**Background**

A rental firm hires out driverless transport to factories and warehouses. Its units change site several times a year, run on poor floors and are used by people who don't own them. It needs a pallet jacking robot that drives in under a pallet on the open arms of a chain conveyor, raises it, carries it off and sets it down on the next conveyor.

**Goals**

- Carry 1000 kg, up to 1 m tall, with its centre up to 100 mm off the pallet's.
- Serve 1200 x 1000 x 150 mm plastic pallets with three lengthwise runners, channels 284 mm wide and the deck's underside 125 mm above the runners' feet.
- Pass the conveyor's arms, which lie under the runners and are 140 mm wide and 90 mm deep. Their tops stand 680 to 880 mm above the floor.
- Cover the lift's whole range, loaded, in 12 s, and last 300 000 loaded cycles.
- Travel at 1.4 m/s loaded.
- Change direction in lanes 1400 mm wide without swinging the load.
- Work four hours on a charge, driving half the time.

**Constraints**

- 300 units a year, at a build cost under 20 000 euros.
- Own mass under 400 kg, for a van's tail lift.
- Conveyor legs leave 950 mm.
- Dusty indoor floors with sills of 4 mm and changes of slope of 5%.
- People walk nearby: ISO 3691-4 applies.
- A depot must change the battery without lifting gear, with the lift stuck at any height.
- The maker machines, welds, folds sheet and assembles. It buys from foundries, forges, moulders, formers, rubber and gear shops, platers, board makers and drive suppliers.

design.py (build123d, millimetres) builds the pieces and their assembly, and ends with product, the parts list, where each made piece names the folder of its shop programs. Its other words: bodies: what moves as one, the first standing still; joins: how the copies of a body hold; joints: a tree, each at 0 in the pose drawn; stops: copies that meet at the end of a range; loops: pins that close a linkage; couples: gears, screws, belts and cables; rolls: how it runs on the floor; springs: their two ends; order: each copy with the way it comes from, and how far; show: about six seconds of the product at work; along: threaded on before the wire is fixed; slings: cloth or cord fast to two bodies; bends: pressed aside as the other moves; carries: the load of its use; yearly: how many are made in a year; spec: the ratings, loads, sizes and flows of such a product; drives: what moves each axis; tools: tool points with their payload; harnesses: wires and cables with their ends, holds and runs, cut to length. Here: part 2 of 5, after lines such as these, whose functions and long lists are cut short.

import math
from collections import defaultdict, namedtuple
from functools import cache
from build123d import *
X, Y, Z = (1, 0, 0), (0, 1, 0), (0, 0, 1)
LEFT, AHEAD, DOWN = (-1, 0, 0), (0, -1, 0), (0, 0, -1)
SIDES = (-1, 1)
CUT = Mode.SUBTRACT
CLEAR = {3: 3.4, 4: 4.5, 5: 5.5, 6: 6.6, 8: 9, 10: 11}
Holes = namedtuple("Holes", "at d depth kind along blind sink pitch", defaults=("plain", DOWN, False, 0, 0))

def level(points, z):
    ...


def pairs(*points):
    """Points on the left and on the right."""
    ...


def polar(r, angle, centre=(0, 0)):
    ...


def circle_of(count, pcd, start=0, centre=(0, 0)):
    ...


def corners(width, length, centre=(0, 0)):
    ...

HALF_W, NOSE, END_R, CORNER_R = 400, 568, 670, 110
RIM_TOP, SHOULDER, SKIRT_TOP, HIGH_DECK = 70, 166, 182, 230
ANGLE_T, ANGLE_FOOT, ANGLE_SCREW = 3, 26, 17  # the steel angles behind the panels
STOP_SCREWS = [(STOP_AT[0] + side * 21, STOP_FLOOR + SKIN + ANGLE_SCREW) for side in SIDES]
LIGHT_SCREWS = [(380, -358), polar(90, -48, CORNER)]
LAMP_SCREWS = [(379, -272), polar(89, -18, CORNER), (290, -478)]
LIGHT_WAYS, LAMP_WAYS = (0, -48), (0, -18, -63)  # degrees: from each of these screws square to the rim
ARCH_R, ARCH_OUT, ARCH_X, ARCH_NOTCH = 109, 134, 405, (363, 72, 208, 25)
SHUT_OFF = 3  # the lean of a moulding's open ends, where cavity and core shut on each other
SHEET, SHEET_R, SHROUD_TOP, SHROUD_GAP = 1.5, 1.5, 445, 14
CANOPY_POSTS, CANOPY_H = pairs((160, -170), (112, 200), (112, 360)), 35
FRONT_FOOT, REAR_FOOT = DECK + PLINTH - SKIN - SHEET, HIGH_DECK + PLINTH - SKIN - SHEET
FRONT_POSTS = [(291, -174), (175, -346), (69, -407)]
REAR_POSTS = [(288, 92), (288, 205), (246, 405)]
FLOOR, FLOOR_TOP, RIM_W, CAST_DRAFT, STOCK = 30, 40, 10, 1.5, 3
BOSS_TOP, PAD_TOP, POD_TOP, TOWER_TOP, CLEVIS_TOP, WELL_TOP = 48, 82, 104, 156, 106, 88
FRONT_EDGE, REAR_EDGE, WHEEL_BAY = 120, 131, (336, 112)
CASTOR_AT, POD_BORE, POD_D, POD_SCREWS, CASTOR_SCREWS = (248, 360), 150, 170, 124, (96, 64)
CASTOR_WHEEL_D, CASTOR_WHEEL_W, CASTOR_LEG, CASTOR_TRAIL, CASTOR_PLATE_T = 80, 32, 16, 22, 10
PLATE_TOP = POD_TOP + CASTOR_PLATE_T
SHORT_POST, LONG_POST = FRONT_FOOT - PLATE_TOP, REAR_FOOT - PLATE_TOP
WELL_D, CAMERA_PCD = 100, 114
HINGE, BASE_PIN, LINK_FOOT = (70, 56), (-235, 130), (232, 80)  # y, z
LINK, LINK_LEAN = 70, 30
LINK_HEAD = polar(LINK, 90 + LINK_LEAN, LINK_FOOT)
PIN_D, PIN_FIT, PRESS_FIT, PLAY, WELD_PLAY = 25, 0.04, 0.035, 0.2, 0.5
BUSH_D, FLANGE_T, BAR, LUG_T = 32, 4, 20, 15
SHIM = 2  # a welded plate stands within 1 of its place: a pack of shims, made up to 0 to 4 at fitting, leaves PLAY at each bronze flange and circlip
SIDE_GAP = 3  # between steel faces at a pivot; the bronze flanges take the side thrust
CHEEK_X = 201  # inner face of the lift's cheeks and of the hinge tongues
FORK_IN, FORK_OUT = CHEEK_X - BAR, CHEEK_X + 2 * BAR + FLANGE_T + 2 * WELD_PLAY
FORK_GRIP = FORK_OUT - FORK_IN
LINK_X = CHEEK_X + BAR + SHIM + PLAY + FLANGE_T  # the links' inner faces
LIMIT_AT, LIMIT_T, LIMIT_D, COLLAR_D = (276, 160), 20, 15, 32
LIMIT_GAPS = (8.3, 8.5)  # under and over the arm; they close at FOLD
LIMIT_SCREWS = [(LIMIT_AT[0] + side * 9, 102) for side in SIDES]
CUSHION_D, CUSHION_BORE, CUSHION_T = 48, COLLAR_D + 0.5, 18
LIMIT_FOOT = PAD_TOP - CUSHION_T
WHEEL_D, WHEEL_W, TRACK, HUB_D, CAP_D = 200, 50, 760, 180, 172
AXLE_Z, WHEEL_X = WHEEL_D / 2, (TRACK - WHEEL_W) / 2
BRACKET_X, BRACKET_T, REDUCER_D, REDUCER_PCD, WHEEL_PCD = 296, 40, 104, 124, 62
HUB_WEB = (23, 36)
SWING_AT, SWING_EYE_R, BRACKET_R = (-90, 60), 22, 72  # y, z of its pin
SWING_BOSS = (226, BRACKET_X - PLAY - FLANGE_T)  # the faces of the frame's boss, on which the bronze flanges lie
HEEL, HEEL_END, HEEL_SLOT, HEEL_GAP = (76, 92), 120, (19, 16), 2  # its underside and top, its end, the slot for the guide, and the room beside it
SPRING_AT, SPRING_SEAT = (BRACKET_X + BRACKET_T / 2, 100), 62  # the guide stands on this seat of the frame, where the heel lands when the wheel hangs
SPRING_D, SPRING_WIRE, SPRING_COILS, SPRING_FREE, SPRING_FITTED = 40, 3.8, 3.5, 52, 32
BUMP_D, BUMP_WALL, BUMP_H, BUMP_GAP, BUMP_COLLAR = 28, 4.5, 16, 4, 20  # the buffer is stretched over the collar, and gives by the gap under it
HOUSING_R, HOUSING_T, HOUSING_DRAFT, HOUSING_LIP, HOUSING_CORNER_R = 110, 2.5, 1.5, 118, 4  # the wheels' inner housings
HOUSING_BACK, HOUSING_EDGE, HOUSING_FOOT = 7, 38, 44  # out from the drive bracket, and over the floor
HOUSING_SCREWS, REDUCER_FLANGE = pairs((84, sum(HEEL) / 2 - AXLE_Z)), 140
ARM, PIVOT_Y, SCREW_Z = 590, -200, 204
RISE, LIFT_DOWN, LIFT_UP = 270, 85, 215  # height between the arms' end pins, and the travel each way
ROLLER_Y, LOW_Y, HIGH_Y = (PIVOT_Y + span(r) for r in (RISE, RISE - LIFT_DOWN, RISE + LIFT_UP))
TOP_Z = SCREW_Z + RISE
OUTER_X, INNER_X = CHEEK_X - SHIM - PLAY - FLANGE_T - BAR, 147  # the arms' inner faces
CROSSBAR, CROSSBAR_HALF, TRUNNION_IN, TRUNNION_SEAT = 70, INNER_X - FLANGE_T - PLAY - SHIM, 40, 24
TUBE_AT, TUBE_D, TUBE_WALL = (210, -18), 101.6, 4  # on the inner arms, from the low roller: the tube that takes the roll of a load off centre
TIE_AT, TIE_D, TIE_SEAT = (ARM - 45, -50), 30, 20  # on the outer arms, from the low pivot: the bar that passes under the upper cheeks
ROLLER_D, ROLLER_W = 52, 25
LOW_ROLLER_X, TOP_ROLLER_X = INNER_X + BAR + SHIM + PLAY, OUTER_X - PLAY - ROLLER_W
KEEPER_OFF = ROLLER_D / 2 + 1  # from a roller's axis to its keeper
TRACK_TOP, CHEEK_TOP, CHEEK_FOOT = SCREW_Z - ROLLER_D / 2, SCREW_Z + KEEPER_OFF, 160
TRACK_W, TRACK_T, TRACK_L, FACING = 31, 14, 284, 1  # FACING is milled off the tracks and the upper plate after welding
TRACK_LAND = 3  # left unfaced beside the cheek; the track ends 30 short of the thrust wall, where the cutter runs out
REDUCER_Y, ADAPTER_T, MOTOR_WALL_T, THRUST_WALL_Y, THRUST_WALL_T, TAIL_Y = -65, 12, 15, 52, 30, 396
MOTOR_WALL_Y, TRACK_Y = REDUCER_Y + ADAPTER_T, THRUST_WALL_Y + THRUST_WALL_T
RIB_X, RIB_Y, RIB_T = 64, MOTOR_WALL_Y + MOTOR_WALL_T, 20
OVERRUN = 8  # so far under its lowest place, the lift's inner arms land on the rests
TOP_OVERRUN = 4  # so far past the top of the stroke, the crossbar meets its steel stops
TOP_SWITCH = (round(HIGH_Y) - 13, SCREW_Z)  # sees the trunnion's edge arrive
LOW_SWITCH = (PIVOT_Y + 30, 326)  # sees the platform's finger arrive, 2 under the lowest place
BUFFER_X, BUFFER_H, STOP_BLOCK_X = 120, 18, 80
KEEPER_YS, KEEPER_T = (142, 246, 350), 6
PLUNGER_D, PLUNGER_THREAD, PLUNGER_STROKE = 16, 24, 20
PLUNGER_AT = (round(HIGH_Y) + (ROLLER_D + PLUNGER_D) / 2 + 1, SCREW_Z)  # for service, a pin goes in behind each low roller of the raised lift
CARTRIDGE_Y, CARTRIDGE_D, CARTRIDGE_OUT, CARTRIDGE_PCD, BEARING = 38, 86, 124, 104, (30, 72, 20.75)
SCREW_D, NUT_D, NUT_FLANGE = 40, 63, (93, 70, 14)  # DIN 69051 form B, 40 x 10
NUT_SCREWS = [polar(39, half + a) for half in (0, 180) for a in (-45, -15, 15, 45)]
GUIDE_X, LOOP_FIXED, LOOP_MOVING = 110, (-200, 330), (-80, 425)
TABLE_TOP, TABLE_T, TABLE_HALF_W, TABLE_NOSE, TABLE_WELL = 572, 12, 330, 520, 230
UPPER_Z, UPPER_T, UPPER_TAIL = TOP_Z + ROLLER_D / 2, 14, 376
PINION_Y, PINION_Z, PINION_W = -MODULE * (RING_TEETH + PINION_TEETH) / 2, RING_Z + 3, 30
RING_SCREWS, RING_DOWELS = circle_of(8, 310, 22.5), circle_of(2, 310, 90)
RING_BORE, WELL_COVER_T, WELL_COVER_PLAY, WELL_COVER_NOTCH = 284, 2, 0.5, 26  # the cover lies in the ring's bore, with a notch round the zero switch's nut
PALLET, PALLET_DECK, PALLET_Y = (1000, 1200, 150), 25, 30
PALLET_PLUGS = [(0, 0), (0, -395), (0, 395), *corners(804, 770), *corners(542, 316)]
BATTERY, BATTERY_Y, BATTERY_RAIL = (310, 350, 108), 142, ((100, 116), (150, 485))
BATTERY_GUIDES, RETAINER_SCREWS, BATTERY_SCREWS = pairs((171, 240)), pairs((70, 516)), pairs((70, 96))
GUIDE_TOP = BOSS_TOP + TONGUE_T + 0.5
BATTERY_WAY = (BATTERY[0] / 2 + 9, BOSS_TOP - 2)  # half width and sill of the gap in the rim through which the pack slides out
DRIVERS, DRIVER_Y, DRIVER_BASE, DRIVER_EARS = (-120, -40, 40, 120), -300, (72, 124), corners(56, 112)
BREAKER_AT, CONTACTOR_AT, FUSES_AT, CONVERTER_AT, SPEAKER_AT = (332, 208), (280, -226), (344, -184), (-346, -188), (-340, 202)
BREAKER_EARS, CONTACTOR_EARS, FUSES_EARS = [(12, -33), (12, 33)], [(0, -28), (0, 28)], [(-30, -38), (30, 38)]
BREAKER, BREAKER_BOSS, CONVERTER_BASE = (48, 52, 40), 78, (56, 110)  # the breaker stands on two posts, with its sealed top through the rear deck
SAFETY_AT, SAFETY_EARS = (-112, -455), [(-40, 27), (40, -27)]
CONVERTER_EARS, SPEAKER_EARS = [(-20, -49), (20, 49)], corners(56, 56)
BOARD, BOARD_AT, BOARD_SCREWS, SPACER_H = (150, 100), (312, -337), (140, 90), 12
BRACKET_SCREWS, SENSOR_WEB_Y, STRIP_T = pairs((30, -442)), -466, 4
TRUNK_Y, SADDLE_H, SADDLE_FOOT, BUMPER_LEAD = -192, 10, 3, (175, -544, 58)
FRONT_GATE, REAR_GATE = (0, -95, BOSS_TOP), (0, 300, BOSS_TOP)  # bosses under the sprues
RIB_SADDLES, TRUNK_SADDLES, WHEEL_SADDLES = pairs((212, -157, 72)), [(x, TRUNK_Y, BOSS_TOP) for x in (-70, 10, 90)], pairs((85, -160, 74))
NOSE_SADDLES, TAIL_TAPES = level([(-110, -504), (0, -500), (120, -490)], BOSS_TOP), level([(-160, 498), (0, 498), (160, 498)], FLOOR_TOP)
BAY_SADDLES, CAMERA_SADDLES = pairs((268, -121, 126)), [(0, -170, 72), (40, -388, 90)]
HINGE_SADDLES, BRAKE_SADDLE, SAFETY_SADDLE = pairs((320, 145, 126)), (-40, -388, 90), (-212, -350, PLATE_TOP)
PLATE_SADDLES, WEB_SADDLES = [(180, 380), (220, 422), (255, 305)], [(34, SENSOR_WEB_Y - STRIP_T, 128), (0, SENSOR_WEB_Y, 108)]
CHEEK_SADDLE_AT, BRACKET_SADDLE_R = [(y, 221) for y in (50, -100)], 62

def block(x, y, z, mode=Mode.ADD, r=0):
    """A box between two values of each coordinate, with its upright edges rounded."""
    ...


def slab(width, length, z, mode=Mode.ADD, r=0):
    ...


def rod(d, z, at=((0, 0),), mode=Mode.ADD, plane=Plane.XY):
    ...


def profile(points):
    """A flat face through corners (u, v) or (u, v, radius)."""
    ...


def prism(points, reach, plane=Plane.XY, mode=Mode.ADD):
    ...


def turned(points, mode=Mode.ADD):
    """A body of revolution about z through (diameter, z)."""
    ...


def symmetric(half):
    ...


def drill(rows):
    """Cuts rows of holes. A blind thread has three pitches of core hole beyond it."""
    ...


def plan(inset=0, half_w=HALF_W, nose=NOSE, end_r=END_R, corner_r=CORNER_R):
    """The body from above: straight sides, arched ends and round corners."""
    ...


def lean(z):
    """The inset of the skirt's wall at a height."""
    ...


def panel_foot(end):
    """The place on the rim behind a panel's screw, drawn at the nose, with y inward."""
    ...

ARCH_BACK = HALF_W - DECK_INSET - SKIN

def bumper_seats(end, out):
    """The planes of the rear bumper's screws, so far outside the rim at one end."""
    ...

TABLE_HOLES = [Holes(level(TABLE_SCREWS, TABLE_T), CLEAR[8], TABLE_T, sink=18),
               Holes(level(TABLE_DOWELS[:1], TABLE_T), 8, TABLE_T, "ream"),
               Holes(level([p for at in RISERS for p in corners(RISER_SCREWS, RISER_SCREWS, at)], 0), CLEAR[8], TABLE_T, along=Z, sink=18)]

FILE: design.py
@cache
def make_pallet():
    """Three-runner plastic pallet, ISO 6780 1200 x 1000; z = 0 under its deck."""
    width, length, height = PALLET
    foot = PALLET_DECK - height
    with BuildPart() as pallet:
        top = slab(width, length, (12, PALLET_DECK), r=22)
        fillet(top.edges().group_by(Axis.Z)[-1], 4)
        slab(width - 4, length - 4, (0, 12), r=20)
        for x in ((-70, 70), (354, 498)):
            for y in ((-92, 92), (450, 598)):
                block(x, y, (foot, 0), r=20 if sum(x) and sum(y) else 12)
            runner = [(x[0] + 14, foot), (x[1] - 14, foot), (x[1] - 14, foot + 20), (x[1] - 40, foot + 32), (x[0] + 40, foot + 32), (x[0] + 14, foot + 20)]
            prism(runner, (-470, 0), Plane.XZ)
        for x, way in ((70, 1), (354, -1)):
            prism([(x - 20 * way, 0), (x + 30 * way, 0), (x, -18), (x - 20 * way, -18)], (-578, -598), Plane.XZ)
        for y, way in ((92, 1), (450, -1)):
            prism([(y - 20 * way, 0), (y + 30 * way, 0), (y, -18), (y - 20 * way, -18)], (478, 498), Plane.YZ)
        add([block((456, 500), (556, 600), (z - 2, z + 2), Mode.PRIVATE, 21) for z in (-4, -30, -56, -82)])
        block((458, 462), (590, 600), (foot, -80))
        for x in (44, 439):
            block((x - 11, x + 11), (596, 600), (foot + 2, foot + 22), CUT)
        block((405, 454), (596.5, 600), (-87, -85), CUT)
        for y in ((-70, 70), (472, 548)):
            block((496.5, 500), y, (foot + 16, -8), CUT)
        block((306, 330), (590, 600), (-8, 10), CUT)
        block((490, 500), (376, 400), (0, 10), CUT)
        block((0, width), (0, length), (foot, height), Mode.INTERSECT)
        mirror(about=Plane.YZ)
        mirror(about=Plane.XZ)
        rod(34, (PALLET_DECK - 6, PALLET_DECK), PALLET_PLUGS, CUT)
    return pallet.part


@cache
def make_pallet_plug():
    with BuildPart() as plug:
        turned([(0, -6), (34, -6), (34, 1), (30, 2), (0, 2)])
        rod(4, (2, 3), [(0, 0), *circle_of(8, 20)])
    return plug.part


# ---------------------------------------------------------------- Cast frames

# pads: (x range, y range, top), faced; ribs: the same, as cast; bosses: (places, diameter, top), faced;
# cuts: (x range, y range, floor), milled with corners of CUT_R.
Casting = namedtuple("Casting", "end pads ribs bosses cuts holes")
CUT_R, FLARE = 10, 3
BOSS_D = {4: 10, 6: 12}  # by thread: a lone boss is slim enough to freeze with the floor
RIM_LUG = ((-6, 14), (-6, 6), RIM_TOP)  # a pad from a corner light's screw into the rim, thin enough to freeze with it


def both(*boxes):
    return [(tuple(sorted(side * v for v in x)), y, z) for x, y, z in boxes for side in SIDES]


def around(at, offsets, turn=1):
    return [(at[0] + turn * u, at[1] + turn * v) for u, v in offsets]


def tapped(points, z, d, depth):
    return Holes(level(points, z), d, depth, "tap", blind=True)


def pods(end):
    return pairs((CASTOR_AT[0], end * CASTOR_AT[1]))


def boss_places(end):
    """The screws of the castor pods, the light guides, the lamp boards and the end panel's angles."""
    pod_screws = [p for at in pods(end) for p in corners(POD_SCREWS, POD_SCREWS, at)]
    lights, lamps = (pairs(*[(x, -end * y) for x, y in points]) for points in (LIGHT_SCREWS, LAMP_SCREWS))
    angles = [(-end * x, -end * y) for x, y, *_ in (*STOP_SCREWS, (panel_foot(end) * Pos(0, ANGLE_SCREW)).position)]
    return pod_screws, lights, lamps, angles


def rim_lugs(end):
    """The places of the corner lights' lugs, with x toward the rim."""
    return [Pos(side * x, -end * y) * Rot(0, 0, 90 - side * (90 + end * way)) for (x, y), way in zip(LIGHT_SCREWS + LAMP_SCREWS, LIGHT_WAYS + LAMP_WAYS) for side in SIDES]


def casting(end, saddles, pads, ribs, bosses, cuts, holes):
    """Adds what both frames have: the bosses and threads for the castor pods, the corner lights, the end panel and the cable saddles."""
    pod_screws, lights, lamps, angles = boss_places(end)
    x, y, z = BUMPER_LEAD
    return Casting(end, pads, ribs, [*bosses, (pod_screws, 24, POD_TOP), (angles, 26, RIM_TOP), *[([p[:2]], BOSS_D[4], p[2]) for p in saddles]], cuts,
                   [*holes, tapped(pod_screws, POD_TOP, 8, 18), tapped(lights, RIM_TOP, 4, 12), tapped(lamps, RIM_TOP, 3, 8), tapped(angles, RIM_TOP, 5, 12),
                    Holes(saddles, 4, 10, "tap", blind=True), Holes([(-end * x, end * (3 - y), z)], 13, 20, along=(0, -end, 0))])


def cooling_pad(at, width, length):
    """A faced pad under the whole base of a unit, which is set on it with thermal paste: the frame is its heat sink."""
    return (at[0] - width / 2, at[0] + width / 2), (at[1] - length / 2, at[1] + length / 2), BOSS_TOP


DRIVER_SCREWS = [p for x in DRIVERS for p in around((x, DRIVER_Y), DRIVER_EARS)] + around(CONVERTER_AT, CONVERTER_EARS)
POWER_SCREWS = around(CONTACTOR_AT, CONTACTOR_EARS) + around(FUSES_AT, FUSES_EARS) + around(SAFETY_AT, SAFETY_EARS)
REAR_SCREWS, BREAKER_POSTS = around(SPEAKER_AT, SPEAKER_EARS), around(BREAKER_AT, BREAKER_EARS)
LIMIT_PAD_Y, HEEL_X, SWING_TOP = (87, FRONT_EDGE - 3), BRACKET_X - HEEL_GAP, SWING_AT[1] + 26
SWING_CUT = (SWING_AT[0] - 30, SWING_AT[0] + 38)
CAMERA_SCREWS = circle_of(4, CAMERA_PCD, 45)
FLOOR_POSTS = pairs((*FRONT_POSTS[0], FRONT_FOOT - LONG_POST), (*FRONT_POSTS[2], FRONT_FOOT + SHEET - LONG_POST))
SLOT = (CHEEK_X - 2 * WELD_PLAY, CHEEK_X + BAR + FLANGE_T + WELD_PLAY)  # the bronze flange takes the side thrust
BASE_SLOT, LINK_SLOT = (CHEEK_X - SIDE_GAP, LINK_X), (LINK_X - FLANGE_T - PLAY, LINK_X + BAR + 2 * WELD_PLAY)
FRONT_FRAME = casting(
    -1, [*RIB_SADDLES, *TRUNK_SADDLES, *WHEEL_SADDLES, *NOSE_SADDLES, *BAY_SADDLES, *CAMERA_SADDLES, BRAKE_SADDLE],
    both(((FORK_IN - STOCK, FORK_OUT - 1.1), (44, FRONT_EDGE - 3), PAD_TOP), ((232, HEEL_X + STOCK), LIMIT_PAD_Y, PAD_TOP),
         ((FORK_IN + 1.1, FORK_OUT - 1.1), (BASE_PIN[0] - 26, BASE_PIN[0] + 26), TOWER_TOP))
    + [cooling_pad((0, DRIVER_Y), 2 * DRIVERS[-1] + DRIVER_BASE[0], DRIVER_BASE[1]), cooling_pad(CONVERTER_AT, *CONVERTER_BASE)],
    both(((205, 219), (-290, BASE_PIN[0] - 20), 96), ((206, 218), (BASE_PIN[0] + 20, -134), 70), ((184, 196), (-130, -40), 54), ((230, 242), (-130, -40), 54), ((60, 190), (-5, 5), 52),
         ((236, 308), (-138, -106), 80), ((184, 242), (-50, 50), 50), ((HEEL_X - 10, SPRING_AT[0] + 14), LIMIT_PAD_Y, SPRING_SEAT + STOCK),
         ((SWING_BOSS[0] - STOCK, SWING_BOSS[1] + STOCK), (SWING_AT[0] - 26, SWING_AT[0] + 26), SWING_TOP))
    + [((-190, 190), (106, 116), 62), ((-246, 246), (-142, -126), 80), ((-170, 170), (-428, -418), 46)],
    [(POWER_SCREWS, BOSS_D[4], BOSS_TOP), (BRACKET_SCREWS, BOSS_D[6], BOSS_TOP), *[([p[:2]], BOSS_D[6], p[2]) for p in FLOOR_POSTS], ([(0, 0)], 128, WELL_TOP),
     ([FRONT_GATE[:2]], 32, FRONT_GATE[2])],
    both((SLOT, (32, 140), FLOOR - 0.5), ((FORK_IN - 22, FORK_IN), (30, 112), FLOOR_TOP + 0.5), (BASE_SLOT, (BASE_PIN[0] - 39, BASE_PIN[0] + 39), BASE_PIN[1] - 32),
         ((SWING_BOSS[0] - 24, SWING_BOSS[0]), SWING_CUT, FLOOR_TOP + 0.5), ((SWING_BOSS[1], SWING_BOSS[1] + 22), SWING_CUT, FLOOR - 0.5),
         ((HEEL_X, HEEL_X + 38), (LIMIT_PAD_Y[0] - 12, LIMIT_PAD_Y[1] + 12), SPRING_SEAT)),
    [tapped(DRIVER_SCREWS + POWER_SCREWS, BOSS_TOP, 4, 10), tapped(BRACKET_SCREWS, BOSS_TOP, 6, 11), Holes(FLOOR_POSTS, 6, 12, "tap", blind=True),
     tapped(CAMERA_SCREWS, WELL_TOP, 4, 10), tapped(pairs(SPRING_AT), SPRING_SEAT, 8, 19), tapped(pairs(*LIMIT_SCREWS), PAD_TOP, 8, 22),
     *[Holes([(side * SWING_BOSS[1], *SWING_AT)], BUSH_D, SWING_BOSS[1] - SWING_BOSS[0], "ream", (-side, 0, 0)) for side in SIDES],
     *[Holes([(side * FORK_OUT, *at) for at in (HINGE, BASE_PIN)], PIN_D, FORK_GRIP, "ream", (-side, 0, 0)) for side in SIDES]])
PANEL_WEB = tuple(-(panel_foot(1) * Pos(0, ANGLE_SCREW - 5)).position)[:2]  # joins the panel bracket's boss to the rim, so that no thin wedge of sand is left
POST_WEB = ((FORK_OUT, REAR_POSTS[1][0]), (REAR_POSTS[1][1] - 8, REAR_POSTS[1][1] + 8), 56)  # feeds a tall post's boss from the clevis
REAR_FRAME = casting(
    1, HINGE_SADDLES,
    both(((FORK_IN + BAR + 1.1, FORK_OUT + BAR - 1.1), (LINK_FOOT[0] - 26, LINK_FOOT[0] + 26), CLEVIS_TOP), (*BATTERY_RAIL, BOSS_TOP)),
    both(((CHEEK_X - 2, CHEEK_X + BAR + 2), (44, 180), PAD_TOP), ((CHEEK_X + 4, CHEEK_X + BAR - 2), (170, 290), PAD_TOP - 2), POST_WEB)
    + [((-200, 200), (134, 144), 46), ((-170, 170), (355, 365), 46)],
    [(pairs(LIMIT_AT), CUSHION_D, LIMIT_FOOT), (BATTERY_GUIDES, BOSS_D[6], GUIDE_TOP), (RETAINER_SCREWS, 16, BOSS_TOP), (REAR_SCREWS, BOSS_D[4], BOSS_TOP), (pairs(REAR_POSTS[1]), 18, PLATE_TOP),
     (BREAKER_POSTS, BOSS_D[6], BREAKER_BOSS), ([REAR_GATE[:2]], 32, REAR_GATE[2]), ([PANEL_WEB], 26, RIM_TOP)],
    both(((CHEEK_X - 22, CHEEK_X), (28, REAR_EDGE), FLOOR - 0.5), ((CHEEK_X + BAR, CHEEK_X + BAR + 22), (28, REAR_EDGE), FLOOR - 0.5),
         (LINK_SLOT, (LINK_FOOT[0] - 40, LINK_FOOT[0] + 40), FLOOR_TOP + 1)),
    [tapped(pairs(LIMIT_AT), LIMIT_FOOT, 12, 23), tapped(BATTERY_GUIDES, GUIDE_TOP, 6, 12), tapped(RETAINER_SCREWS, BOSS_TOP, 6, 11), tapped(REAR_SCREWS, BOSS_TOP, 4, 10),
     tapped(pairs(REAR_POSTS[1]), PLATE_TOP, 6, 12), Holes(level([SPEAKER_AT, *circle_of(8, 36, 0, SPEAKER_AT)], FLOOR_TOP), 10, FLOOR_TOP - FLOOR),
     tapped(BREAKER_POSTS, BREAKER_BOSS, 6, 12), *[Holes([tuple(seat.origin)], 5, 12, "tap", tuple(-seat.z_dir), True) for seat in bumper_seats(1, 1)],
     *[Holes([(side * (CHEEK_X + BAR), *HINGE)], BUSH_D, BAR, "ream", (-side, 0, 0)) for side in SIDES],
     *[Holes([(side * (FORK_IN + BAR), *LINK_FOOT)], PIN_D, FORK_GRIP, "ream", (side, 0, 0)) for side in SIDES]])

@cache
def frame_outlines(end):
    """A frame's floor, and the room inside its rim."""
    bay_x, bay_y = WHEEL_BAY
    with BuildSketch() as floor:
        add(plan(0))
        if end < 0:
            add(profile(symmetric([(420, -600), (420, -bay_y), (290, -bay_y, 4), (290, 75, 4), (bay_x, 75, 4), (bay_x, FRONT_EDGE, 4)])), mode=Mode.INTERSECT)
        else:
            add(profile(symmetric([(420, REAR_EDGE), (420, 600)])), mode=Mode.INTERSECT)
    with BuildSketch() as room:
        add(plan(RIM_W + 1))
        wall = bay_y + 14 if end < 0 else REAR_EDGE + 12
        add(profile(symmetric([(420, end * wall), (420, end * 600)])), mode=Mode.INTERSECT)
        add(profile(symmetric([(236, -140), (236, -bay_y - 3), (420, -bay_y - 3), (420, 200)] if end < 0 else [(300, 100), (300, 160)])))
    return floor.face(), room.face()


def raw_frame(frame, stock):
    """A frame as cast, with so much stock on the faces that are milled. Walls, pads and bosses flare into the floor."""
    slope = math.tan(math.radians(CAST_DRAFT))
    floor, room = frame_outlines(frame.end)

    def flanks(top, more):
        """Height, and how far the flank stands out there beyond the finished top."""
        knee = (top - FLOOR_TOP - FLARE) * slope
        return [(FLOOR_TOP - 0.5, knee + FLARE + 0.5), (FLOOR_TOP + FLARE, knee), (top + more, -more * slope)]

    def lump(x, y, rows):
        return Solid.make_loft([(Pos(0, 0, z) * profile([(x[0] - out, y[0] - out, 4 + out), (x[1] + out, y[0] - out, 4 + out), (x[1] + out, y[1] + out, 4 + out),
                                                         (x[0] - out, y[1] + out, 4 + out)])).outer_wire() for z, out in rows], ruled=True)

    lumps = [place * lump(*RIM_LUG[:2], flanks(RIM_LUG[2], stock)) for place in rim_lugs(frame.end)]
    for (x, y, top), more in [*[(pad, stock) for pad in frame.pads], *[(rib, 0) for rib in frame.ribs]]:
        clear = all(floor.is_inside((u, v, 0)) for u, v in corners(x[1] - x[0] + 14, y[1] - y[0] + 14, (sum(x) / 2, sum(y) / 2)))
        rows = flanks(top, more) if clear else [(FLOOR, (top - FLOOR) * slope), (top + more, -more * slope)]
        lumps.append(lump(x, y, rows))
    for places, d, top in [*frame.bosses, (pods(frame.end), POD_D, POD_TOP)]:
        boss = turned([(0, FLOOR_TOP - 0.5), *[(d + 2 * out, z) for z, out in flanks(top, stock)], (0, top + stock)], Mode.PRIVATE)
        lumps += [Pos(*at) * boss for at in places]
    with BuildPart() as cast:
        add(Solid.extrude_taper(Pos(0, 0, FLOOR) * floor, (0, 0, RIM_TOP + stock - FLOOR), CAST_DRAFT))
        hollow = extrude(Pos(0, 0, FLOOR_TOP) * room, 40, Z, mode=Mode.PRIVATE).solid()
        hollow = hollow.draft([f for f in hollow.faces() if abs(f.normal_at().Z) < 0.1], Plane.XY.offset(FLOOR_TOP), -CAST_DRAFT)
        add(hollow.fillet(FLARE, hollow.edges().group_by(Axis.Z)[0]), mode=CUT)
        block((-380, 380), (-WHEEL_BAY[1] - 16, REAR_EDGE + 14), (RIM_TOP, RIM_TOP + STOCK), CUT)
        if frame.end > 0:
            prism(symmetric([(*BATTERY_WAY, 3), (BATTERY_WAY[0] + 30 * slope, BATTERY_WAY[1] + 30)]), (-NOSE - 10, 60 - NOSE), Plane.XZ, CUT)
        add(lumps)
        for places, d in [(pods(frame.end), POD_BORE), ([(0, 0)], WELL_D)][:2 if frame.end < 0 else 1]:
            with Locations(*level(places, FLOOR)):
                Cone(d / 2, d / 2 + 90 * slope, 90, align=(Align.CENTER, Align.CENTER, Align.MIN), mode=CUT)
    return cast.part


def machined_frame(frame):
    with BuildPart() as cast:
        add(raw_frame(frame, 0))
        add([block(x, y, (floor, TOWER_TOP + 10), Mode.PRIVATE, CUT_R) for x, y, floor in frame.cuts], mode=CUT)
        drill(frame.holes)
    return cast.part


@cache
def make_front_frame():
    return machined_frame(FRONT_FRAME)


@cache
def make_rear_frame():
    return machined_frame(REAR_FRAME)


def plate(outline, t, holes=(), windows=()):
    with BuildPart() as flat:
        with BuildSketch():
            add(outline if isinstance(outline, Face) else profile(outline))
            for window in windows:
                add(profile(window), mode=CUT)
        extrude(amount=t)
        drill(holes)
    return flat.part


def round_piece(points, holes=()):
    with BuildPart() as piece:
        turned(points)
        drill(holes)
    return piece.part


def on_castor_plate(points):
    return [(x - CASTOR_AT[0], CASTOR_AT[1] - abs(y), CASTOR_PLATE_T) for x, y in points]


SPACERS = corners(BOARD_SCREWS[1], BOARD_SCREWS[0], BOARD_AT)
POD_PLATE_HOLES = [Holes(level(corners(*CASTOR_SCREWS), CASTOR_PLATE_T), 8, CASTOR_PLATE_T, "tap"),
                   Holes(level(corners(POD_SCREWS, POD_SCREWS), CASTOR_PLATE_T), CLEAR[8], CASTOR_PLATE_T)]
CASTOR_WINDOW = symmetric([(26, -26, 20), (26, 26, 20)])  # the castor's own top plate closes it
CASTOR_PLATE_HOLES = [*POD_PLATE_HOLES, *[Holes(on_castor_plate(at), d, CASTOR_PLATE_T, "tap") for at, d in (([FRONT_POSTS[1]], 6), (SPACERS, 3), ([*PLATE_SADDLES[:2], (-SAFETY_SADDLE[0], SAFETY_SADDLE[1])], 4))]]
REAR_CASTOR_PLATE_HOLES = [*POD_PLATE_HOLES, *[Holes(on_castor_plate(at), d, CASTOR_PLATE_T, "tap") for at, d in (([REAR_POSTS[2]], 6), (PLATE_SADDLES[1:], 4))]]


@cache
def make_castor_plate():
    """Closes a front pod, and carries the control board or the computer."""
    return plate([(-83, -79, 14), (74, -79, 10), (86, -56, 10), (118, -56, 8), (118, 100, 8), (11, 100, 8), (-2, 79, 10), (-83, 79, 14)], CASTOR_PLATE_T, CASTOR_PLATE_HOLES,
                 [CASTOR_WINDOW, [(84, -36, 10), (108, -36, 10), (108, 82, 10), (84, 82, 10)]])


@cache
def make_rear_castor_plate():
    return plate(symmetric([(80, -80, 14), (80, 80, 14)]), CASTOR_PLATE_T, REAR_CASTOR_PLATE_HOLES, [CASTOR_WINDOW])


# ---- Hinge and pivots
SHAFT = PIN_D - PIN_FIT  # 25 f7
CLIP_D, CLIP_T = 23.9, 1.2  # groove for DIN 471 25 x 1.2


def clip_end(z):
    return [(SHAFT, z), (CLIP_D, z), (CLIP_D, z + CLIP_T + 0.1), (SHAFT, z + CLIP_T + 0.1), (SHAFT, z + 3), (SHAFT - 1.6, z + 3.8), (0, z + 3.8)]


PIVOT_GRIP, LINK_GRIP, ROLLER_GRIP = FORK_GRIP + 3 * WELD_PLAY, 2 * (BAR + SHIM) + 3 * PLAY, BAR + ROLLER_W + 2 * PLAY
PIN_HEAD = [(0, -4), (29, -4), (30, -3.5), (30, 0)]


def tight_pin(seat, grip):
    """A headed pin whose press seat keeps it from turning."""
    return [*PIN_HEAD, (PIN_D + PRESS_FIT, 0), (PIN_D + PRESS_FIT, seat), (SHAFT, seat + 0.5), *clip_end(grip)]


PIVOT_PIN, ROLLER_PIN = tight_pin(12, PIVOT_GRIP), tight_pin(BAR - 0.5, ROLLER_GRIP)
LINK_PIN = [*PIN_HEAD, (SHAFT, 0), *clip_end(LINK_GRIP)]  # its head lies sunk in the link and bears on the bush's end


@cache
def make_pivot_pin():
    return round_piece(PIVOT_PIN)


@cache
def make_link_pin():
    return round_piece(LINK_PIN)


@cache
def make_roller_pin():
    return round_piece(ROLLER_PIN)


# The limit arm lies between two soft cushions; inside them, the shaft's collar and the cap's boss are the fold's steel stops.
COLLAR_H, CAP_BOSS = (CUSHION_T - gap for gap in LIMIT_GAPS)
LIMIT_STACK = CUSHION_T + LIMIT_T + LIMIT_GAPS[1]
LIMIT_SHAFT = [(0, -21), (10, -21), (12, -20), (12, -3), (9.4, -3), (9.4, 0), (COLLAR_D, 0), (COLLAR_D, COLLAR_H), (LIMIT_D, COLLAR_H),
               (LIMIT_D, LIMIT_STACK - 0.5), (LIMIT_D - 1, LIMIT_STACK), (0, LIMIT_STACK)]
LIMIT_SHAFT_HOLES = [tapped([(0, 0)], LIMIT_STACK, 8, 17), Holes([(LIMIT_D / 2, 0, COLLAR_H + 5)], 5, LIMIT_D, along=LEFT)]  # the cross hole takes a tommy bar
LIMIT_ARM_HOLES = [Holes([(x - LIMIT_AT[0], y - LIMIT_AT[1], LIMIT_T) for x, y in LIMIT_SCREWS], CLEAR[8], LIMIT_T), Holes([(0, 0, LIMIT_T)], LIMIT_D + 9, LIMIT_T)]
CAP_T = 4
STOP_CAP = [(CLEAR[8], 0), (CUSHION_D, 0), (CUSHION_D, CAP_T), (COLLAR_D, CAP_T), (COLLAR_D, CAP_T + CAP_BOSS), (CLEAR[8], CAP_T + CAP_BOSS)]


@cache
def make_limit_shaft():
    return round_piece(LIMIT_SHAFT, LIMIT_SHAFT_HOLES)


@cache
def make_limit_arm():
    return plate(symmetric([(18, -72, 4), (18, -36, 20), (24, -14, 20), (24, 24, 23)]), LIMIT_T, LIMIT_ARM_HOLES)


@cache
def make_stop_cap():
    return round_piece(STOP_CAP)


def washer(d, bore, t):
    with BuildPart() as ring:
        with BuildSketch():
            Circle(d / 2)
            Circle(bore / 2, mode=CUT)
        extrude(amount=t)
    return ring.part


@cache
def make_cushion():
    return washer(CUSHION_D, CUSHION_BORE, CUSHION_T)


@cache
def make_end_cap():
    return washer(36, CLEAR[8], CAP_T)


def post(length):
    """Section and holes; the cross hole takes a tommy bar."""
    return ([(0, -10), (4.6, -10), (6, -9.3), (6, -2), (4.4, -2), (4.4, 0), (16, 0), (16, length - 0.5), (15, length), (0, length)],
            [tapped([(0, 0)], length, 5, 12), Holes([(8, 0, length - 24)], 5, 16, along=LEFT)])


@cache
def make_long_post():
    return round_piece(*post(LONG_POST))


@cache
def make_short_post():
    return round_piece(*post(SHORT_POST))


DECK_BOSS_H = 5
DECK_BOSS = [(CLEAR[5], 0), (28, 0), (28, DECK_BOSS_H - 2), (24, DECK_BOSS_H), (CLEAR[5], DECK_BOSS_H)]


@cache
def make_deck_boss():
    return round_piece(DECK_BOSS)


# ---------------------------------------------------------------- Drive wheels

HEEL_V, SWING_V = [z - AXLE_Z for z in HEEL], SWING_AT[1] - AXLE_Z
REDUCER_SCREWS, WHEEL_SCREWS = circle_of(8, REDUCER_PCD, 22.5), circle_of(8, WHEEL_PCD)
BRACKET_HOLES = {side: [Holes([(0, 0, BRACKET_T)], REDUCER_D + 0.1, BRACKET_T, "ream", sink=REDUCER_D + 1.5), tapped(REDUCER_SCREWS, BRACKET_T, 8, 18), tapped(HOUSING_SCREWS, BRACKET_T, 5, 11),
                        Holes([(side * SWING_AT[0], SWING_V, BRACKET_T)], PIN_D, BRACKET_T, "ream", sink=PIN_D + 1), Holes([(0, BRACKET_SADDLE_R, 0)], 4, 10, "tap", Z, True)] for side in SIDES}


@cache
def bracket_outline():
    """The ring round the reducer, with the eye ahead of it and the heel behind."""
    foot, top = HEEL_V
    arm = Rot(0, 0, math.degrees(math.atan2(SWING_V, SWING_AT[0]))) * lever((0, BRACKET_R), (math.hypot(SWING_AT[0], SWING_V), SWING_EYE_R))
    with BuildSketch() as outline:
        add(arm)
        with Locations((0, foot)):
            Rectangle(HEEL_END, top - foot, align=(Align.MIN, Align.MIN))
        for v, r in ((foot, 10), (top, 5)):
            fillet(outline.vertices().sort_by_distance((math.sqrt(BRACKET_R ** 2 - v * v), v, 0))[0], r)
    return outline.face()


@cache
def make_drive_bracket():
    with BuildPart() as bracket:
        add(plate(bracket_outline(), BRACKET_T, BRACKET_HOLES[1]))
        with BuildSketch(Plane((SPRING_AT[1], HEEL_V[1], BRACKET_T / 2), x_dir=X, z_dir=Y)):
            SlotOverall(*HEEL_SLOT)
        extrude(amount=HEEL[0] - HEEL[1], mode=CUT)
    return bracket.part


@cache
def make_left_drive_bracket():
    with BuildPart() as bracket:
        add(mirror(make_drive_bracket(), Plane.YZ, mode=Mode.PRIVATE))
    return bracket.part


SWING_GRIP = BRACKET_X + BRACKET_T - (SWING_BOSS[0] - FLANGE_T - PLAY - SHIM)
SWING_PIN = tight_pin(BRACKET_T - 0.5, SWING_GRIP)
GUIDE_STOP, GUIDE_STEP, GUIDE_HEAD = (HEEL[1] + over - SPRING_SEAT for over in (BUMP_GAP, BUMP_H, SPRING_FITTED))
GUIDE_H, GUIDE_BORE, GUIDE_SINK = GUIDE_HEAD + CAP_T, CLEAR[8], (15, 10)  # counterbore to DIN 974 for M8
GUIDE_SHANK, GUIDE_PILOT = HEEL_SLOT[1] - 2, SPRING_D - 2 * SPRING_WIRE - 1.4
SPRING_GUIDE = [(GUIDE_BORE, 0), (GUIDE_SHANK, 0), (GUIDE_SHANK, GUIDE_STOP), (BUMP_COLLAR - 0.6, GUIDE_STOP), (BUMP_COLLAR, GUIDE_STOP + 0.6), (BUMP_COLLAR, GUIDE_STEP),
                (GUIDE_PILOT - 2, GUIDE_STEP), (GUIDE_PILOT, GUIDE_STEP + 2), (GUIDE_PILOT, GUIDE_HEAD), (SPRING_D, GUIDE_HEAD), (SPRING_D, GUIDE_H - 1), (SPRING_D - 2, GUIDE_H),
                (GUIDE_SINK[0], GUIDE_H), (GUIDE_SINK[0], GUIDE_H - GUIDE_SINK[1]), (GUIDE_BORE, GUIDE_H - GUIDE_SINK[1])]


def swing_to(y, z, face):
    """The angle at which a face of the heel, level as drawn, meets a fixed edge."""
    y, z, face = y - SWING_AT[0], z - SWING_AT[1], face - SWING_AT[1]
    return round(math.degrees(math.atan2(z, y) - math.asin(face / math.hypot(y, z))), 2)


SWING = [swing_to(LIMIT_PAD_Y[1], SPRING_SEAT, HEEL[0]), swing_to(SPRING_AT[1] + BUMP_COLLAR / 2, HEEL[1] + BUMP_GAP, HEEL[1])]


@cache
def make_swing_pin():
    return round_piece(SWING_PIN)


@cache
def make_spring_guide():
    return round_piece(SPRING_GUIDE)


@cache
def make_wheel_spring():
    return washer(SPRING_D, SPRING_D - 2 * SPRING_WIRE, SPRING_FITTED)


@cache
def make_wheel_buffer():
    return washer(BUMP_D, BUMP_D - 2 * BUMP_WALL, BUMP_H)


WHEEL_CAP_T = 2
CAP_SEAT = WHEEL_W - WHEEL_CAP_T
WHEEL_HUB = [(0, HUB_WEB[0] + 5), (40.04, HUB_WEB[0] + 5), (40.04, HUB_WEB[0]), (164, HUB_WEB[0]), (164, 1), (166, 0), (HUB_D, 0), (HUB_D, CAP_SEAT),
             (164, CAP_SEAT), (164, HUB_WEB[1]), (0, HUB_WEB[1])]
WHEEL_HUB_HOLES = [Holes([(0, 0, HUB_WEB[1])], 5, HUB_WEB[1] - WHEEL_HUB[0][1], "tap"), Holes(level(WHEEL_SCREWS, HUB_WEB[1]), CLEAR[8], HUB_WEB[1] - HUB_WEB[0]),
                   Holes(level(circle_of(2, 70, 22.5), HUB_WEB[1]), 6, HUB_WEB[1] - HUB_WEB[0], "tap")]  # two jacking threads


@cache
def make_wheel_hub():
    return round_piece(WHEEL_HUB, WHEEL_HUB_HOLES)


@cache
def make_tyre():
    with BuildPart() as tyre:
        with BuildSketch(Plane.XZ):
            add(profile([(HUB_D / 2, 0), (WHEEL_D / 2, 0, 4), (WHEEL_D / 2, WHEEL_W, 4), (HUB_D / 2 + 1, WHEEL_W), (HUB_D / 2, CAP_SEAT)]))
        revolve(axis=Axis.Z)
    return tyre.part


@cache
def make_wheel_cap():
    return washer(CAP_D, CLEAR[5], WHEEL_CAP_T)


def horseshoe(r, foot):
    """A half round over the axle, with straight sides down to a height over the floor."""
    with BuildSketch(mode=Mode.PRIVATE) as outline:
        with BuildLine():
            Polyline((r, 0), (r, foot - AXLE_Z), (-r, foot - AXLE_Z), (-r, 0))
            ThreePointArc((r, 0), (0, r), (-r, 0))
        make_face()
    return outline.face()


@cache
def housing_form(t):
    """A wheel's housing as a solid, t inside its outer face, with two cups that stand on the drive bracket."""
    slope, shut = (math.tan(math.radians(angle)) for angle in (HOUSING_DRAFT, SHUT_OFF))
    with BuildPart() as form:
        loft([Pos(0, 0, z) * horseshoe(HOUSING_R - t + (z - HOUSING_BACK) * slope, HOUSING_FOOT - t + (HOUSING_EDGE - z) * shut) for z in (HOUSING_BACK + t, HOUSING_EDGE)], ruled=True)
        fillet(form.edges().group_by(Axis.Z)[0].sort_by(Axis.Y)[1:], HOUSING_CORNER_R - t)
        with Locations(*level(HOUSING_SCREWS, t)):
            Cone(8 - t, 8.5 - t, HOUSING_BACK, align=(Align.CENTER, Align.CENTER, Align.MIN))
    return form.part


def housing_notch():
    """The room beside the frame's rim, where the housing's legs have no lip."""
    end, root = RIM_TOP + 1 - AXLE_Z, HOUSING_EDGE - HOUSING_CORNER_R
    return prism([(end, root), (end + 0.5, HOUSING_EDGE), (-AXLE_Z, HOUSING_EDGE), (4 - AXLE_Z, root)], (-HOUSING_LIP - 40, HOUSING_LIP + 40), Plane.YZ, Mode.PRIVATE)


@cache
def make_wheel_housing():
    """Shuts the tyre off from the electrics. Its legs reach down into the frame's wheel bay, which is open to the floor."""
    with BuildPart() as housing:
        add(housing_form(0))
        extrude(Pos(0, 0, HOUSING_EDGE - HOUSING_T) * horseshoe(HOUSING_LIP, HOUSING_FOOT), HOUSING_T, Z)
        add(housing_form(HOUSING_T), mode=CUT)
        block((-HOUSING_LIP, HOUSING_LIP), (-AXLE_Z, RIM_TOP - AXLE_Z), (HOUSING_EDGE - HOUSING_CORNER_R, HOUSING_EDGE), CUT)
        for z, r in ((HOUSING_EDGE - HOUSING_T, HOUSING_T / 2), (HOUSING_EDGE, 1.5 * HOUSING_T)):
            rims = housing.edges().filter_by_position(Axis.Z, z - 0.01, z + 0.01)
            fillet([e for e in rims if math.hypot(e.center().X, e.center().Y) < HOUSING_R + 3], r)
        add(housing_notch(), mode=CUT)
        rod(REDUCER_FLANGE + 0.6, (0, HOUSING_EDGE), mode=CUT)
        rod(CLEAR[5], (0, HOUSING_T), HOUSING_SCREWS, CUT)
    return housing.part


@cache
def make_housing_seal():
    """Fills the gap from the housing's lip to the arches, and slides on them as the bracket swings; the decks' leaning flanks squeeze its top."""
    back, knee = ARCH_BACK - BRACKET_X - BRACKET_T, SKIRT_TOP - AXLE_Z
    with BuildPart() as seal:
        extrude(Pos(0, 0, HOUSING_EDGE) * (horseshoe(HOUSING_LIP, RIM_TOP + 1) - horseshoe(ARCH_R, FLOOR)), back - HOUSING_EDGE, Z)
        prism([(knee, back), (ARCH_OUT, back), (ARCH_OUT, back + lean(SKIRT_TOP) - lean(AXLE_Z + ARCH_OUT))], (-ARCH_OUT, ARCH_OUT), Plane.YZ, CUT)
    return seal.part


# ---------------------------------------------------------------- Lift

def bores(d, *points, t=BAR):
    return Holes(level(points, t), d, t, "ream", sink=d + 1)


CHEEK_HOLES = [bores(PIN_D, (PIVOT_Y, SCREW_Z), LINK_HEAD), bores(BUSH_D, BASE_PIN),
               Holes(level([TOP_SWITCH], BAR), 12, BAR, "tap", pitch=1), Holes(level([PLUNGER_AT], BAR), PLUNGER_THREAD, BAR, "tap", pitch=2),
               Holes([(*at, BAR) for at in CHEEK_SADDLE_AT], 4, BAR, "tap"),
               Holes([(y, CHEEK_TOP, BAR / 2) for y in KEEPER_YS], 8, 15, "tap", AHEAD, True)]
CHEEK_WINDOWS = [(-160, -75, 181, 209), (264, 332, 186, 210)]  # from y to y, and from z to z


@cache
def make_base_cheek():
    (y, z), (link_y, link_z) = BASE_PIN, LINK_HEAD
    windows = [[(a, low, 9), (b, low, 9), (b, high, 9), (a, high, 9)] for a, b, low, high in CHEEK_WINDOWS]
    return plate([(PIVOT_Y - 18, CHEEK_TOP, 26), (y - 29, z + 10, 27), (y - 29, z - 28, 27), (y + 18, z - 28, 27), (y + 48, CHEEK_FOOT, 20), (link_y - 30, CHEEK_FOOT, 10),
                  (link_y - 26, link_z - 26, 24), (link_y + 26, link_z - 26, 24), (link_y + 30, CHEEK_FOOT, 10), (TAIL_Y, CHEEK_FOOT, 3), (TAIL_Y, CHEEK_TOP, 10)], BAR, CHEEK_HOLES, windows)


BASE_LUG_HOLES = [bores(PIN_D, (PIVOT_Y, SCREW_Z), t=LUG_T), Holes(level([LOW_SWITCH], LUG_T), 12, LUG_T, "tap", pitch=1)]


@cache
def make_base_lug():
    """Inner lug of the low pivot, with the rest on which the inner arm's lower edge lands."""
    rise, (middle, eye) = RISE - LIFT_DOWN - OVERRUN, [r for _, r in ARM_EYES[1:]]
    slope = math.degrees(math.asin(rise / ARM) + math.asin((middle - eye) / (ARM / 2)))
    rest = [(*polar(along, -slope, polar(eye, -90 - slope, (PIVOT_Y, SCREW_Z + rise))), 3) for along in (58, 26)]
    return plate([(PIVOT_Y - 29, SCREW_Z + 30, 26), (PIVOT_Y - 29, SCREW_Z - 25, 26), *[(MOTOR_WALL_Y, SCREW_Z + z) for _, z in WALL_END],
                  (PIVOT_Y + 48, SCREW_Z + 10, 20), *rest, (PIVOT_Y + 12, SCREW_Z + 30, 12)], LUG_T, BASE_LUG_HOLES)


LIFT_SCREWS, CARTRIDGE_SCREWS = circle_of(4, 100, 45), circle_of(4, CARTRIDGE_PCD, 45)
ADAPTER_SCREWS, ADAPTER_DOWELS = corners(172, 48), pairs((86, 0))
ADAPTER_HOLES = [bores(80, (0, 0), t=ADAPTER_T), Holes(level(LIFT_SCREWS, ADAPTER_T), CLEAR[10], ADAPTER_T), Holes(level(ADAPTER_SCREWS, ADAPTER_T), CLEAR[8], ADAPTER_T),
                 bores(8, *ADAPTER_DOWELS, t=ADAPTER_T)]
CABLE_POST_SCREWS = [(136, -32), (136, -10)]
HOOD_X, HOOD_Y, HOOD_L, HOOD_SCREWS = 48, (-48, 34), 68, pairs((61, 14))  # the coupling's guard, drawn upside down
MOTOR_WALL_HOLES = [*[Holes(level(at, MOTOR_WALL_T), d, MOTOR_WALL_T, "tap") for at, d in ((ADAPTER_SCREWS, 8), (CABLE_POST_SCREWS, 6), ([(x, -z) for x, z in HOOD_SCREWS], 5))],
                    Holes(level(ADAPTER_DOWELS, MOTOR_WALL_T), 8, 10.5, "ream", blind=True)]
THRUST_WALL_HOLES = [Holes([(0, 0, 0)], CARTRIDGE_D, THRUST_WALL_T, "ream", Z, sink=CARTRIDGE_D + 1), Holes(level(CARTRIDGE_SCREWS, 0), 8, THRUST_WALL_T, "tap", Z),
                     Holes(pairs((BUFFER_X, 0, 0)), 8, 12, "tap", Z, True)]  # all from behind, where the welded base is open
WALL_END = [(CHEEK_X, CHEEK_FOOT + 4 - SCREW_Z), (CHEEK_X, 10)]  # low enough for the arms to pass over


@cache
def make_motor_adapter():
    return plate(symmetric([(40, -58, 20), (98, -34, 10), (98, 34, 10), (40, 58, 20)]), ADAPTER_T, ADAPTER_HOLES)


@cache
def make_motor_wall():
    """The coupling and the heads of the reducer's screws pass through it."""
    ways = [Holes(level(at, MOTOR_WALL_T), d, MOTOR_WALL_T) for at, d in (([(0, 0)], 70), (LIFT_SCREWS, 18))]
    return plate(symmetric([(55, -58, 20), (110, WALL_END[0][1], 20), *WALL_END, (124, WALL_END[1][1], 20), (98, 36, 16), (52, 58, 16)]), MOTOR_WALL_T, MOTOR_WALL_HOLES + ways)


@cache
def make_thrust_wall():
    return plate(symmetric([(56, -66, 20), (124, -26, 20), (CHEEK_X, -26), WALL_END[1], (143, WALL_END[1][1], 20), (120, 22, 20), (56, 66, 20)]), THRUST_WALL_T, THRUST_WALL_HOLES)


@cache
def make_thrust_rib():
    """A diagonal tie at the screw's height, which takes its pull from beside the bearing to the cheek and the lug. Its ends are butt welded."""
    length = THRUST_WALL_Y - RIB_Y
    return plate([(RIB_X + 30, 0), (CHEEK_X, 0), (CHEEK_X, 36), (RIB_X + 80, length), (RIB_X, length), (RIB_X + 44, length / 2 - 10, 40)], RIB_T)


@cache
def make_stop_block():
    return plate(symmetric([(12, -16, 3), (12, 16, 3)]), round(HIGH_Y - TOP_OVERRUN - CROSSBAR / 2 - TRACK_Y))


@cache
def make_roller_track():
    with BuildPart() as track:
        block((-TRACK_W, 0), (-TRACK_L / 2, TRACK_L / 2), (0, TRACK_T))
        block((-TRACK_LAND, 0), (-TRACK_L / 2, TRACK_L / 2), (TRACK_T, TRACK_T + FACING))
    return track.part


def lever(*eyes):
    """The outline round eyes (place along x, radius)."""
    with BuildSketch(mode=Mode.PRIVATE) as outline:
        for (a, ra), (b, rb) in zip(eyes, eyes[1:]):
            angle = math.degrees(math.acos((ra - rb) / (b - a)))
            add(profile([polar(ra, angle, (a, 0)), polar(ra, -angle, (a, 0)), polar(rb, -angle, (b, 0)), polar(rb, angle, (b, 0))]))
        for at, r in eyes:
            with Locations((at, 0)):
                Circle(r)
    return outline.face()


ARM_EYES = [(0, 28), (ARM / 2, 35), (ARM, 24)]
INNER_ARM_HOLES = [bores(BUSH_D, (0, 0), (ARM / 2, 0), (ARM, 0))]
OUTER_ARM_HOLES = [bores(BUSH_D, (0, 0), (ARM / 2, 0)), bores(PIN_D, (ARM, 0)), bores(TIE_SEAT, TIE_AT)]
LINK_HOLES = [bores(BUSH_D, (0, 0), (LINK, 0))]


def arm_outline(lobe, r):
    """A scissor arm with a lobe blended on."""
    with BuildSketch(mode=Mode.PRIVATE) as outline:
        add([lever(*ARM_EYES), lobe])
        fillet([v for v in outline.vertices() if all(v.distance_to(face.outer_wire()) < 0.001 for face in (lobe, lever(*ARM_EYES)))], r)
    return outline.face()


@cache
def make_inner_arm():
    """The lobe leaves a land for the tube's fillet weld, and its hole airs the tube."""
    return plate(arm_outline(Pos(*TUBE_AT) * lever((0, TUBE_D / 2 + 8)), 40), BAR, [*INNER_ARM_HOLES, Holes([(*TUBE_AT, BAR)], 64, BAR)])


@cache
def make_outer_arm():
    return plate(arm_outline(Pos(*TIE_AT) * Rot(0, 0, 90) * lever((0, 21), (-TIE_AT[1], 24)), 15), BAR, OUTER_ARM_HOLES)


@cache
def make_torsion_tube():
    """With 1000 kg 100 to one side it carries 1.2 kNm, at 20 MPa: the table leans 0.3 degrees, and the bushes' edges bear 70 MPa."""
    return washer(TUBE_D, TUBE_D - 2 * TUBE_WALL, 2 * INNER_X)


@cache
def make_swing_link():
    return plate(lever((0, 26), (LINK, 26)), BAR, LINK_HOLES)


def axle(steps):
    """A shaft that is alike at both ends, from the steps (diameter, distance from the middle) of one."""
    half = [*steps, (0, steps[-1][1])]
    return [*[(d, -z) for d, z in reversed(half)], *half]


AXLE_END, AXLE_SHOULDER = OUTER_X + BAR + 1.5, OUTER_X - FLANGE_T - PLAY  # the outer arm's bronze flange bears on the shoulder
AXLE_D = BUSH_D - 0.02  # 32 g6: the axle slides through both welded arms, up to a press seat under its collar
AXLE_JOURNAL = [(SHAFT, AXLE_SHOULDER), (SHAFT, AXLE_END - 1), (SHAFT - 2, AXLE_END), (0, AXLE_END)]
CENTRE_AXLE = [*[(d, -z) for d, z in reversed(AXLE_JOURNAL)], (AXLE_D - 1, -AXLE_SHOULDER), (AXLE_D, 1 - AXLE_SHOULDER), (AXLE_D, INNER_X - 3),
               (BUSH_D + PRESS_FIT, INNER_X - 2.5), (BUSH_D + PRESS_FIT, INNER_X + BAR), (36, INNER_X + BAR), (36, AXLE_SHOULDER), *AXLE_JOURNAL]
TIE_END = OUTER_X + BAR - 0.5  # just inside the arm, which its end cap draws against the shoulder
TIE_BAR = axle([(TIE_D, OUTER_X), (TIE_SEAT + PRESS_FIT, OUTER_X), (TIE_SEAT + PRESS_FIT, TIE_END - 1), (TIE_SEAT - 1, TIE_END)])
CENTRE_AXLE_HOLES, TIE_BAR_HOLES = ([Holes([(0, 0, side * end)], 8, 15, "tap", (0, 0, -side), True) for side in SIDES] for end in (AXLE_END, TIE_END))

TRUNNION_CLIP = LOW_ROLLER_X + ROLLER_W + PLAY - CROSSBAR_HALF
TRUNNION = [(0, -TRUNNION_IN), (TRUNNION_SEAT - 1, -TRUNNION_IN), (TRUNNION_SEAT + PRESS_FIT, 1.5 - TRUNNION_IN), (TRUNNION_SEAT + PRESS_FIT, -0.5), (SHAFT, 0),
            *clip_end(TRUNNION_CLIP)]  # its seat passes through the arm's bush
TRUNNION_HOLES = [tapped([(0, 0)], TRUNNION[-1][1], 10, 15)]  # for a puller


@cache
def make_centre_axle():
    return round_piece(CENTRE_AXLE, CENTRE_AXLE_HOLES)


@cache
def make_tie_bar():
    return round_piece(TIE_BAR, TIE_BAR_HOLES)


@cache
def make_trunnion():
    return round_piece(TRUNNION, TRUNNION_HOLES)


# The nut has no pilot: it finds the screw's axis in its wide bore, and is tightened with the lift at the top.
CROSSBAR_HOLES = [bores(NUT_D + 1, (0, 0), t=CROSSBAR), tapped(NUT_SCREWS, CROSSBAR, 8, 14),
                  *[Holes([(side * CROSSBAR_HALF, 0, CROSSBAR / 2)], TRUNNION_SEAT, TRUNNION_IN + 1, "ream", (-side, 0, 0), True, TRUNNION_SEAT + 1) for side in SIDES]]
CROSSBAR_END = 21
CROSSBAR_OUTLINE = symmetric([(36, -39, 30), (84, -CROSSBAR_END, 30), (CROSSBAR_HALF, -CROSSBAR_END), (CROSSBAR_HALF, CROSSBAR_END), (84, CROSSBAR_END, 30), (34, 48, 30)])


@cache
def make_crossbar():
    return plate(CROSSBAR_OUTLINE, CROSSBAR, CROSSBAR_HOLES)


KEEPER_HOLES = [Holes([(0, y, KEEPER_T) for y in KEEPER_YS], CLEAR[8], KEEPER_T)]


@cache
def make_roller_keeper():
    return plate([(-32, KEEPER_YS[0] - 13, 3), (12, KEEPER_YS[0] - 13, 3), (12, UPPER_TAIL, 3), (-32, UPPER_TAIL, 3)], KEEPER_T, KEEPER_HOLES)


CARTRIDGE_FLANGE, COVER_T, BEARING_SEAT = THRUST_WALL_Y - CARTRIDGE_Y, 6, 2 + 2 * BEARING[2]
LIP_D, LIP_T = 60, 6
CARTRIDGE = [(BEARING[1] + 1, 0), (CARTRIDGE_OUT - 1, 0), (CARTRIDGE_OUT, 0.5), (CARTRIDGE_OUT, CARTRIDGE_FLANGE), (CARTRIDGE_D - PIN_FIT, CARTRIDGE_FLANGE),
             (CARTRIDGE_D - PIN_FIT, BEARING_SEAT + LIP_T - 1), (CARTRIDGE_D - 2, BEARING_SEAT + LIP_T), (LIP_D, BEARING_SEAT + LIP_T), (LIP_D, BEARING_SEAT),
             (BEARING[1], BEARING_SEAT), (BEARING[1], 0.5)]
BEARING_COVER = [(LIP_D, -COVER_T), (CARTRIDGE_OUT - 1, -COVER_T), (CARTRIDGE_OUT, 0.5 - COVER_T), (CARTRIDGE_OUT, 0), (BEARING[1] - 0.1, 0), (BEARING[1] - 0.1, 1.5),
                 (BEARING[1] - 1.1, 2), (LIP_D, 2)]
CARTRIDGE_HOLES = [Holes(level(CARTRIDGE_SCREWS, 0), CLEAR[8], CARTRIDGE_FLANGE, along=Z)]
BEARING_COVER_HOLES = [Holes(level(CARTRIDGE_SCREWS, 0), CLEAR[8], COVER_T)]


@cache
def make_bearing_cartridge():
    return round_piece(CARTRIDGE, CARTRIDGE_HOLES)


@cache
def make_bearing_cover():
    return round_piece(BEARING_COVER, BEARING_COVER_HOLES)


ZERO_ANGLE, CAMERA_WINDOW = -70, symmetric([(30, -30, 15), (30, 30, 15)])
TURN_SCREWS, ZERO_AT = circle_of(4, 80, 45, (0, PINION_Y)), polar(127, ZERO_ANGLE)
HANGER_SCREWS = [(84, LOOP_MOVING[0] + 12), (84, LOOP_MOVING[0] - 12)]
MESH_SETTING = 0.75  # the reducer shifts so far each way in its holes, to set the backlash at the ring's high point
UPPER_PLATE_HOLES = [Holes([(0, PINION_Y, UPPER_T)], 60 + 2 * MESH_SETTING, UPPER_T), Holes(level(TURN_SCREWS, UPPER_T), 6 + 2 * MESH_SETTING, UPPER_T),
                     Holes(level(RING_SCREWS, UPPER_T), 8, UPPER_T, "tap"), Holes(level(RING_DOWELS, UPPER_T), 8, 10.5, "ream", blind=True),
                     Holes(level(CAMERA_SCREWS, UPPER_T), 4, UPPER_T, "tap"), Holes(level(HANGER_SCREWS, UPPER_T), 6, UPPER_T, "tap"),
                     Holes(level([ZERO_AT], UPPER_T), 12, UPPER_T, "tap", pitch=1), Holes(level(CANOPY_POSTS, UPPER_T), 5, UPPER_T, "tap")]
TABLE_HOLES.append(Holes(level([ZERO_AT], TABLE_T), 6, TABLE_T, "tap"))


@cache
def make_upper_plate():
    outline = symmetric([(42, PINION_Y - 44, 15), (110, PIVOT_Y - 28, 30), (196, PIVOT_Y - 28, 20), (196, PIVOT_Y + 40, 20), (178, PIVOT_Y + 70, 20), (178, UPPER_TAIL, 10)])
    return plate(outline, UPPER_T, UPPER_PLATE_HOLES,
                 [CAMERA_WINDOW, symmetric([(92, 190, 25), (100, 345, 25)]), symmetric([(105, 62, 12), (55, 125, 25)]),
                  [(-105, -62, 12), (-55, -125, 25), (20, -125, 15), (20, -62, 15)], *[[(side * x, y, 15) for x, y in ((68, -44), (112, -44), (112, 44), (68, 44))] for side in SIDES]])


@cache
def make_well_cover():
    """Closes the upper plate's windows under the table's well, and keeps hands and dirt out of the scissors. The camera's flange clamps it."""
    with BuildPart() as cover:
        with BuildSketch():
            Circle(RING_BORE / 2 - WELL_COVER_PLAY)
            add(profile(CAMERA_WINDOW), mode=CUT)
            SlotCenterPoint(polar(RING_BORE / 2, ZERO_ANGLE), ZERO_AT, WELL_COVER_NOTCH, mode=CUT)
        extrude(amount=WELL_COVER_T)
        rod(CLEAR[4], (0, WELL_COVER_T), CAMERA_SCREWS, CUT)
    return cover.part


UPPER_PIN_HOLES = [bores(PIN_D, (PIVOT_Y, 0))]
UPPER_CHEEK_HOLES = [bores(PIN_D, (PIVOT_Y, 0), t=LUG_T), Holes([(y, -KEEPER_OFF, LUG_T / 2) for y in KEEPER_YS], 8, 15, "tap", Y, True)]


@cache
def make_upper_cheek():
    """A girder welded to the plate from the top pivot to behind the rollers, with a finger for the low switch."""
    top, y, tip = ROLLER_D / 2, LOW_SWITCH[0], LOW_SWITCH[1] + 2 + LIFT_DOWN - TOP_Z
    return plate([(PIVOT_Y - 26, top), (PIVOT_Y - 26, -26, 24), (y - 10, -26, 8), (y - 10, tip, 2), (y + 10, tip, 2), (y + 14, -8, 20), (30, -KEEPER_OFF, 20),
                  (UPPER_TAIL, -KEEPER_OFF, 3), (UPPER_TAIL, top)], LUG_T, UPPER_CHEEK_HOLES)
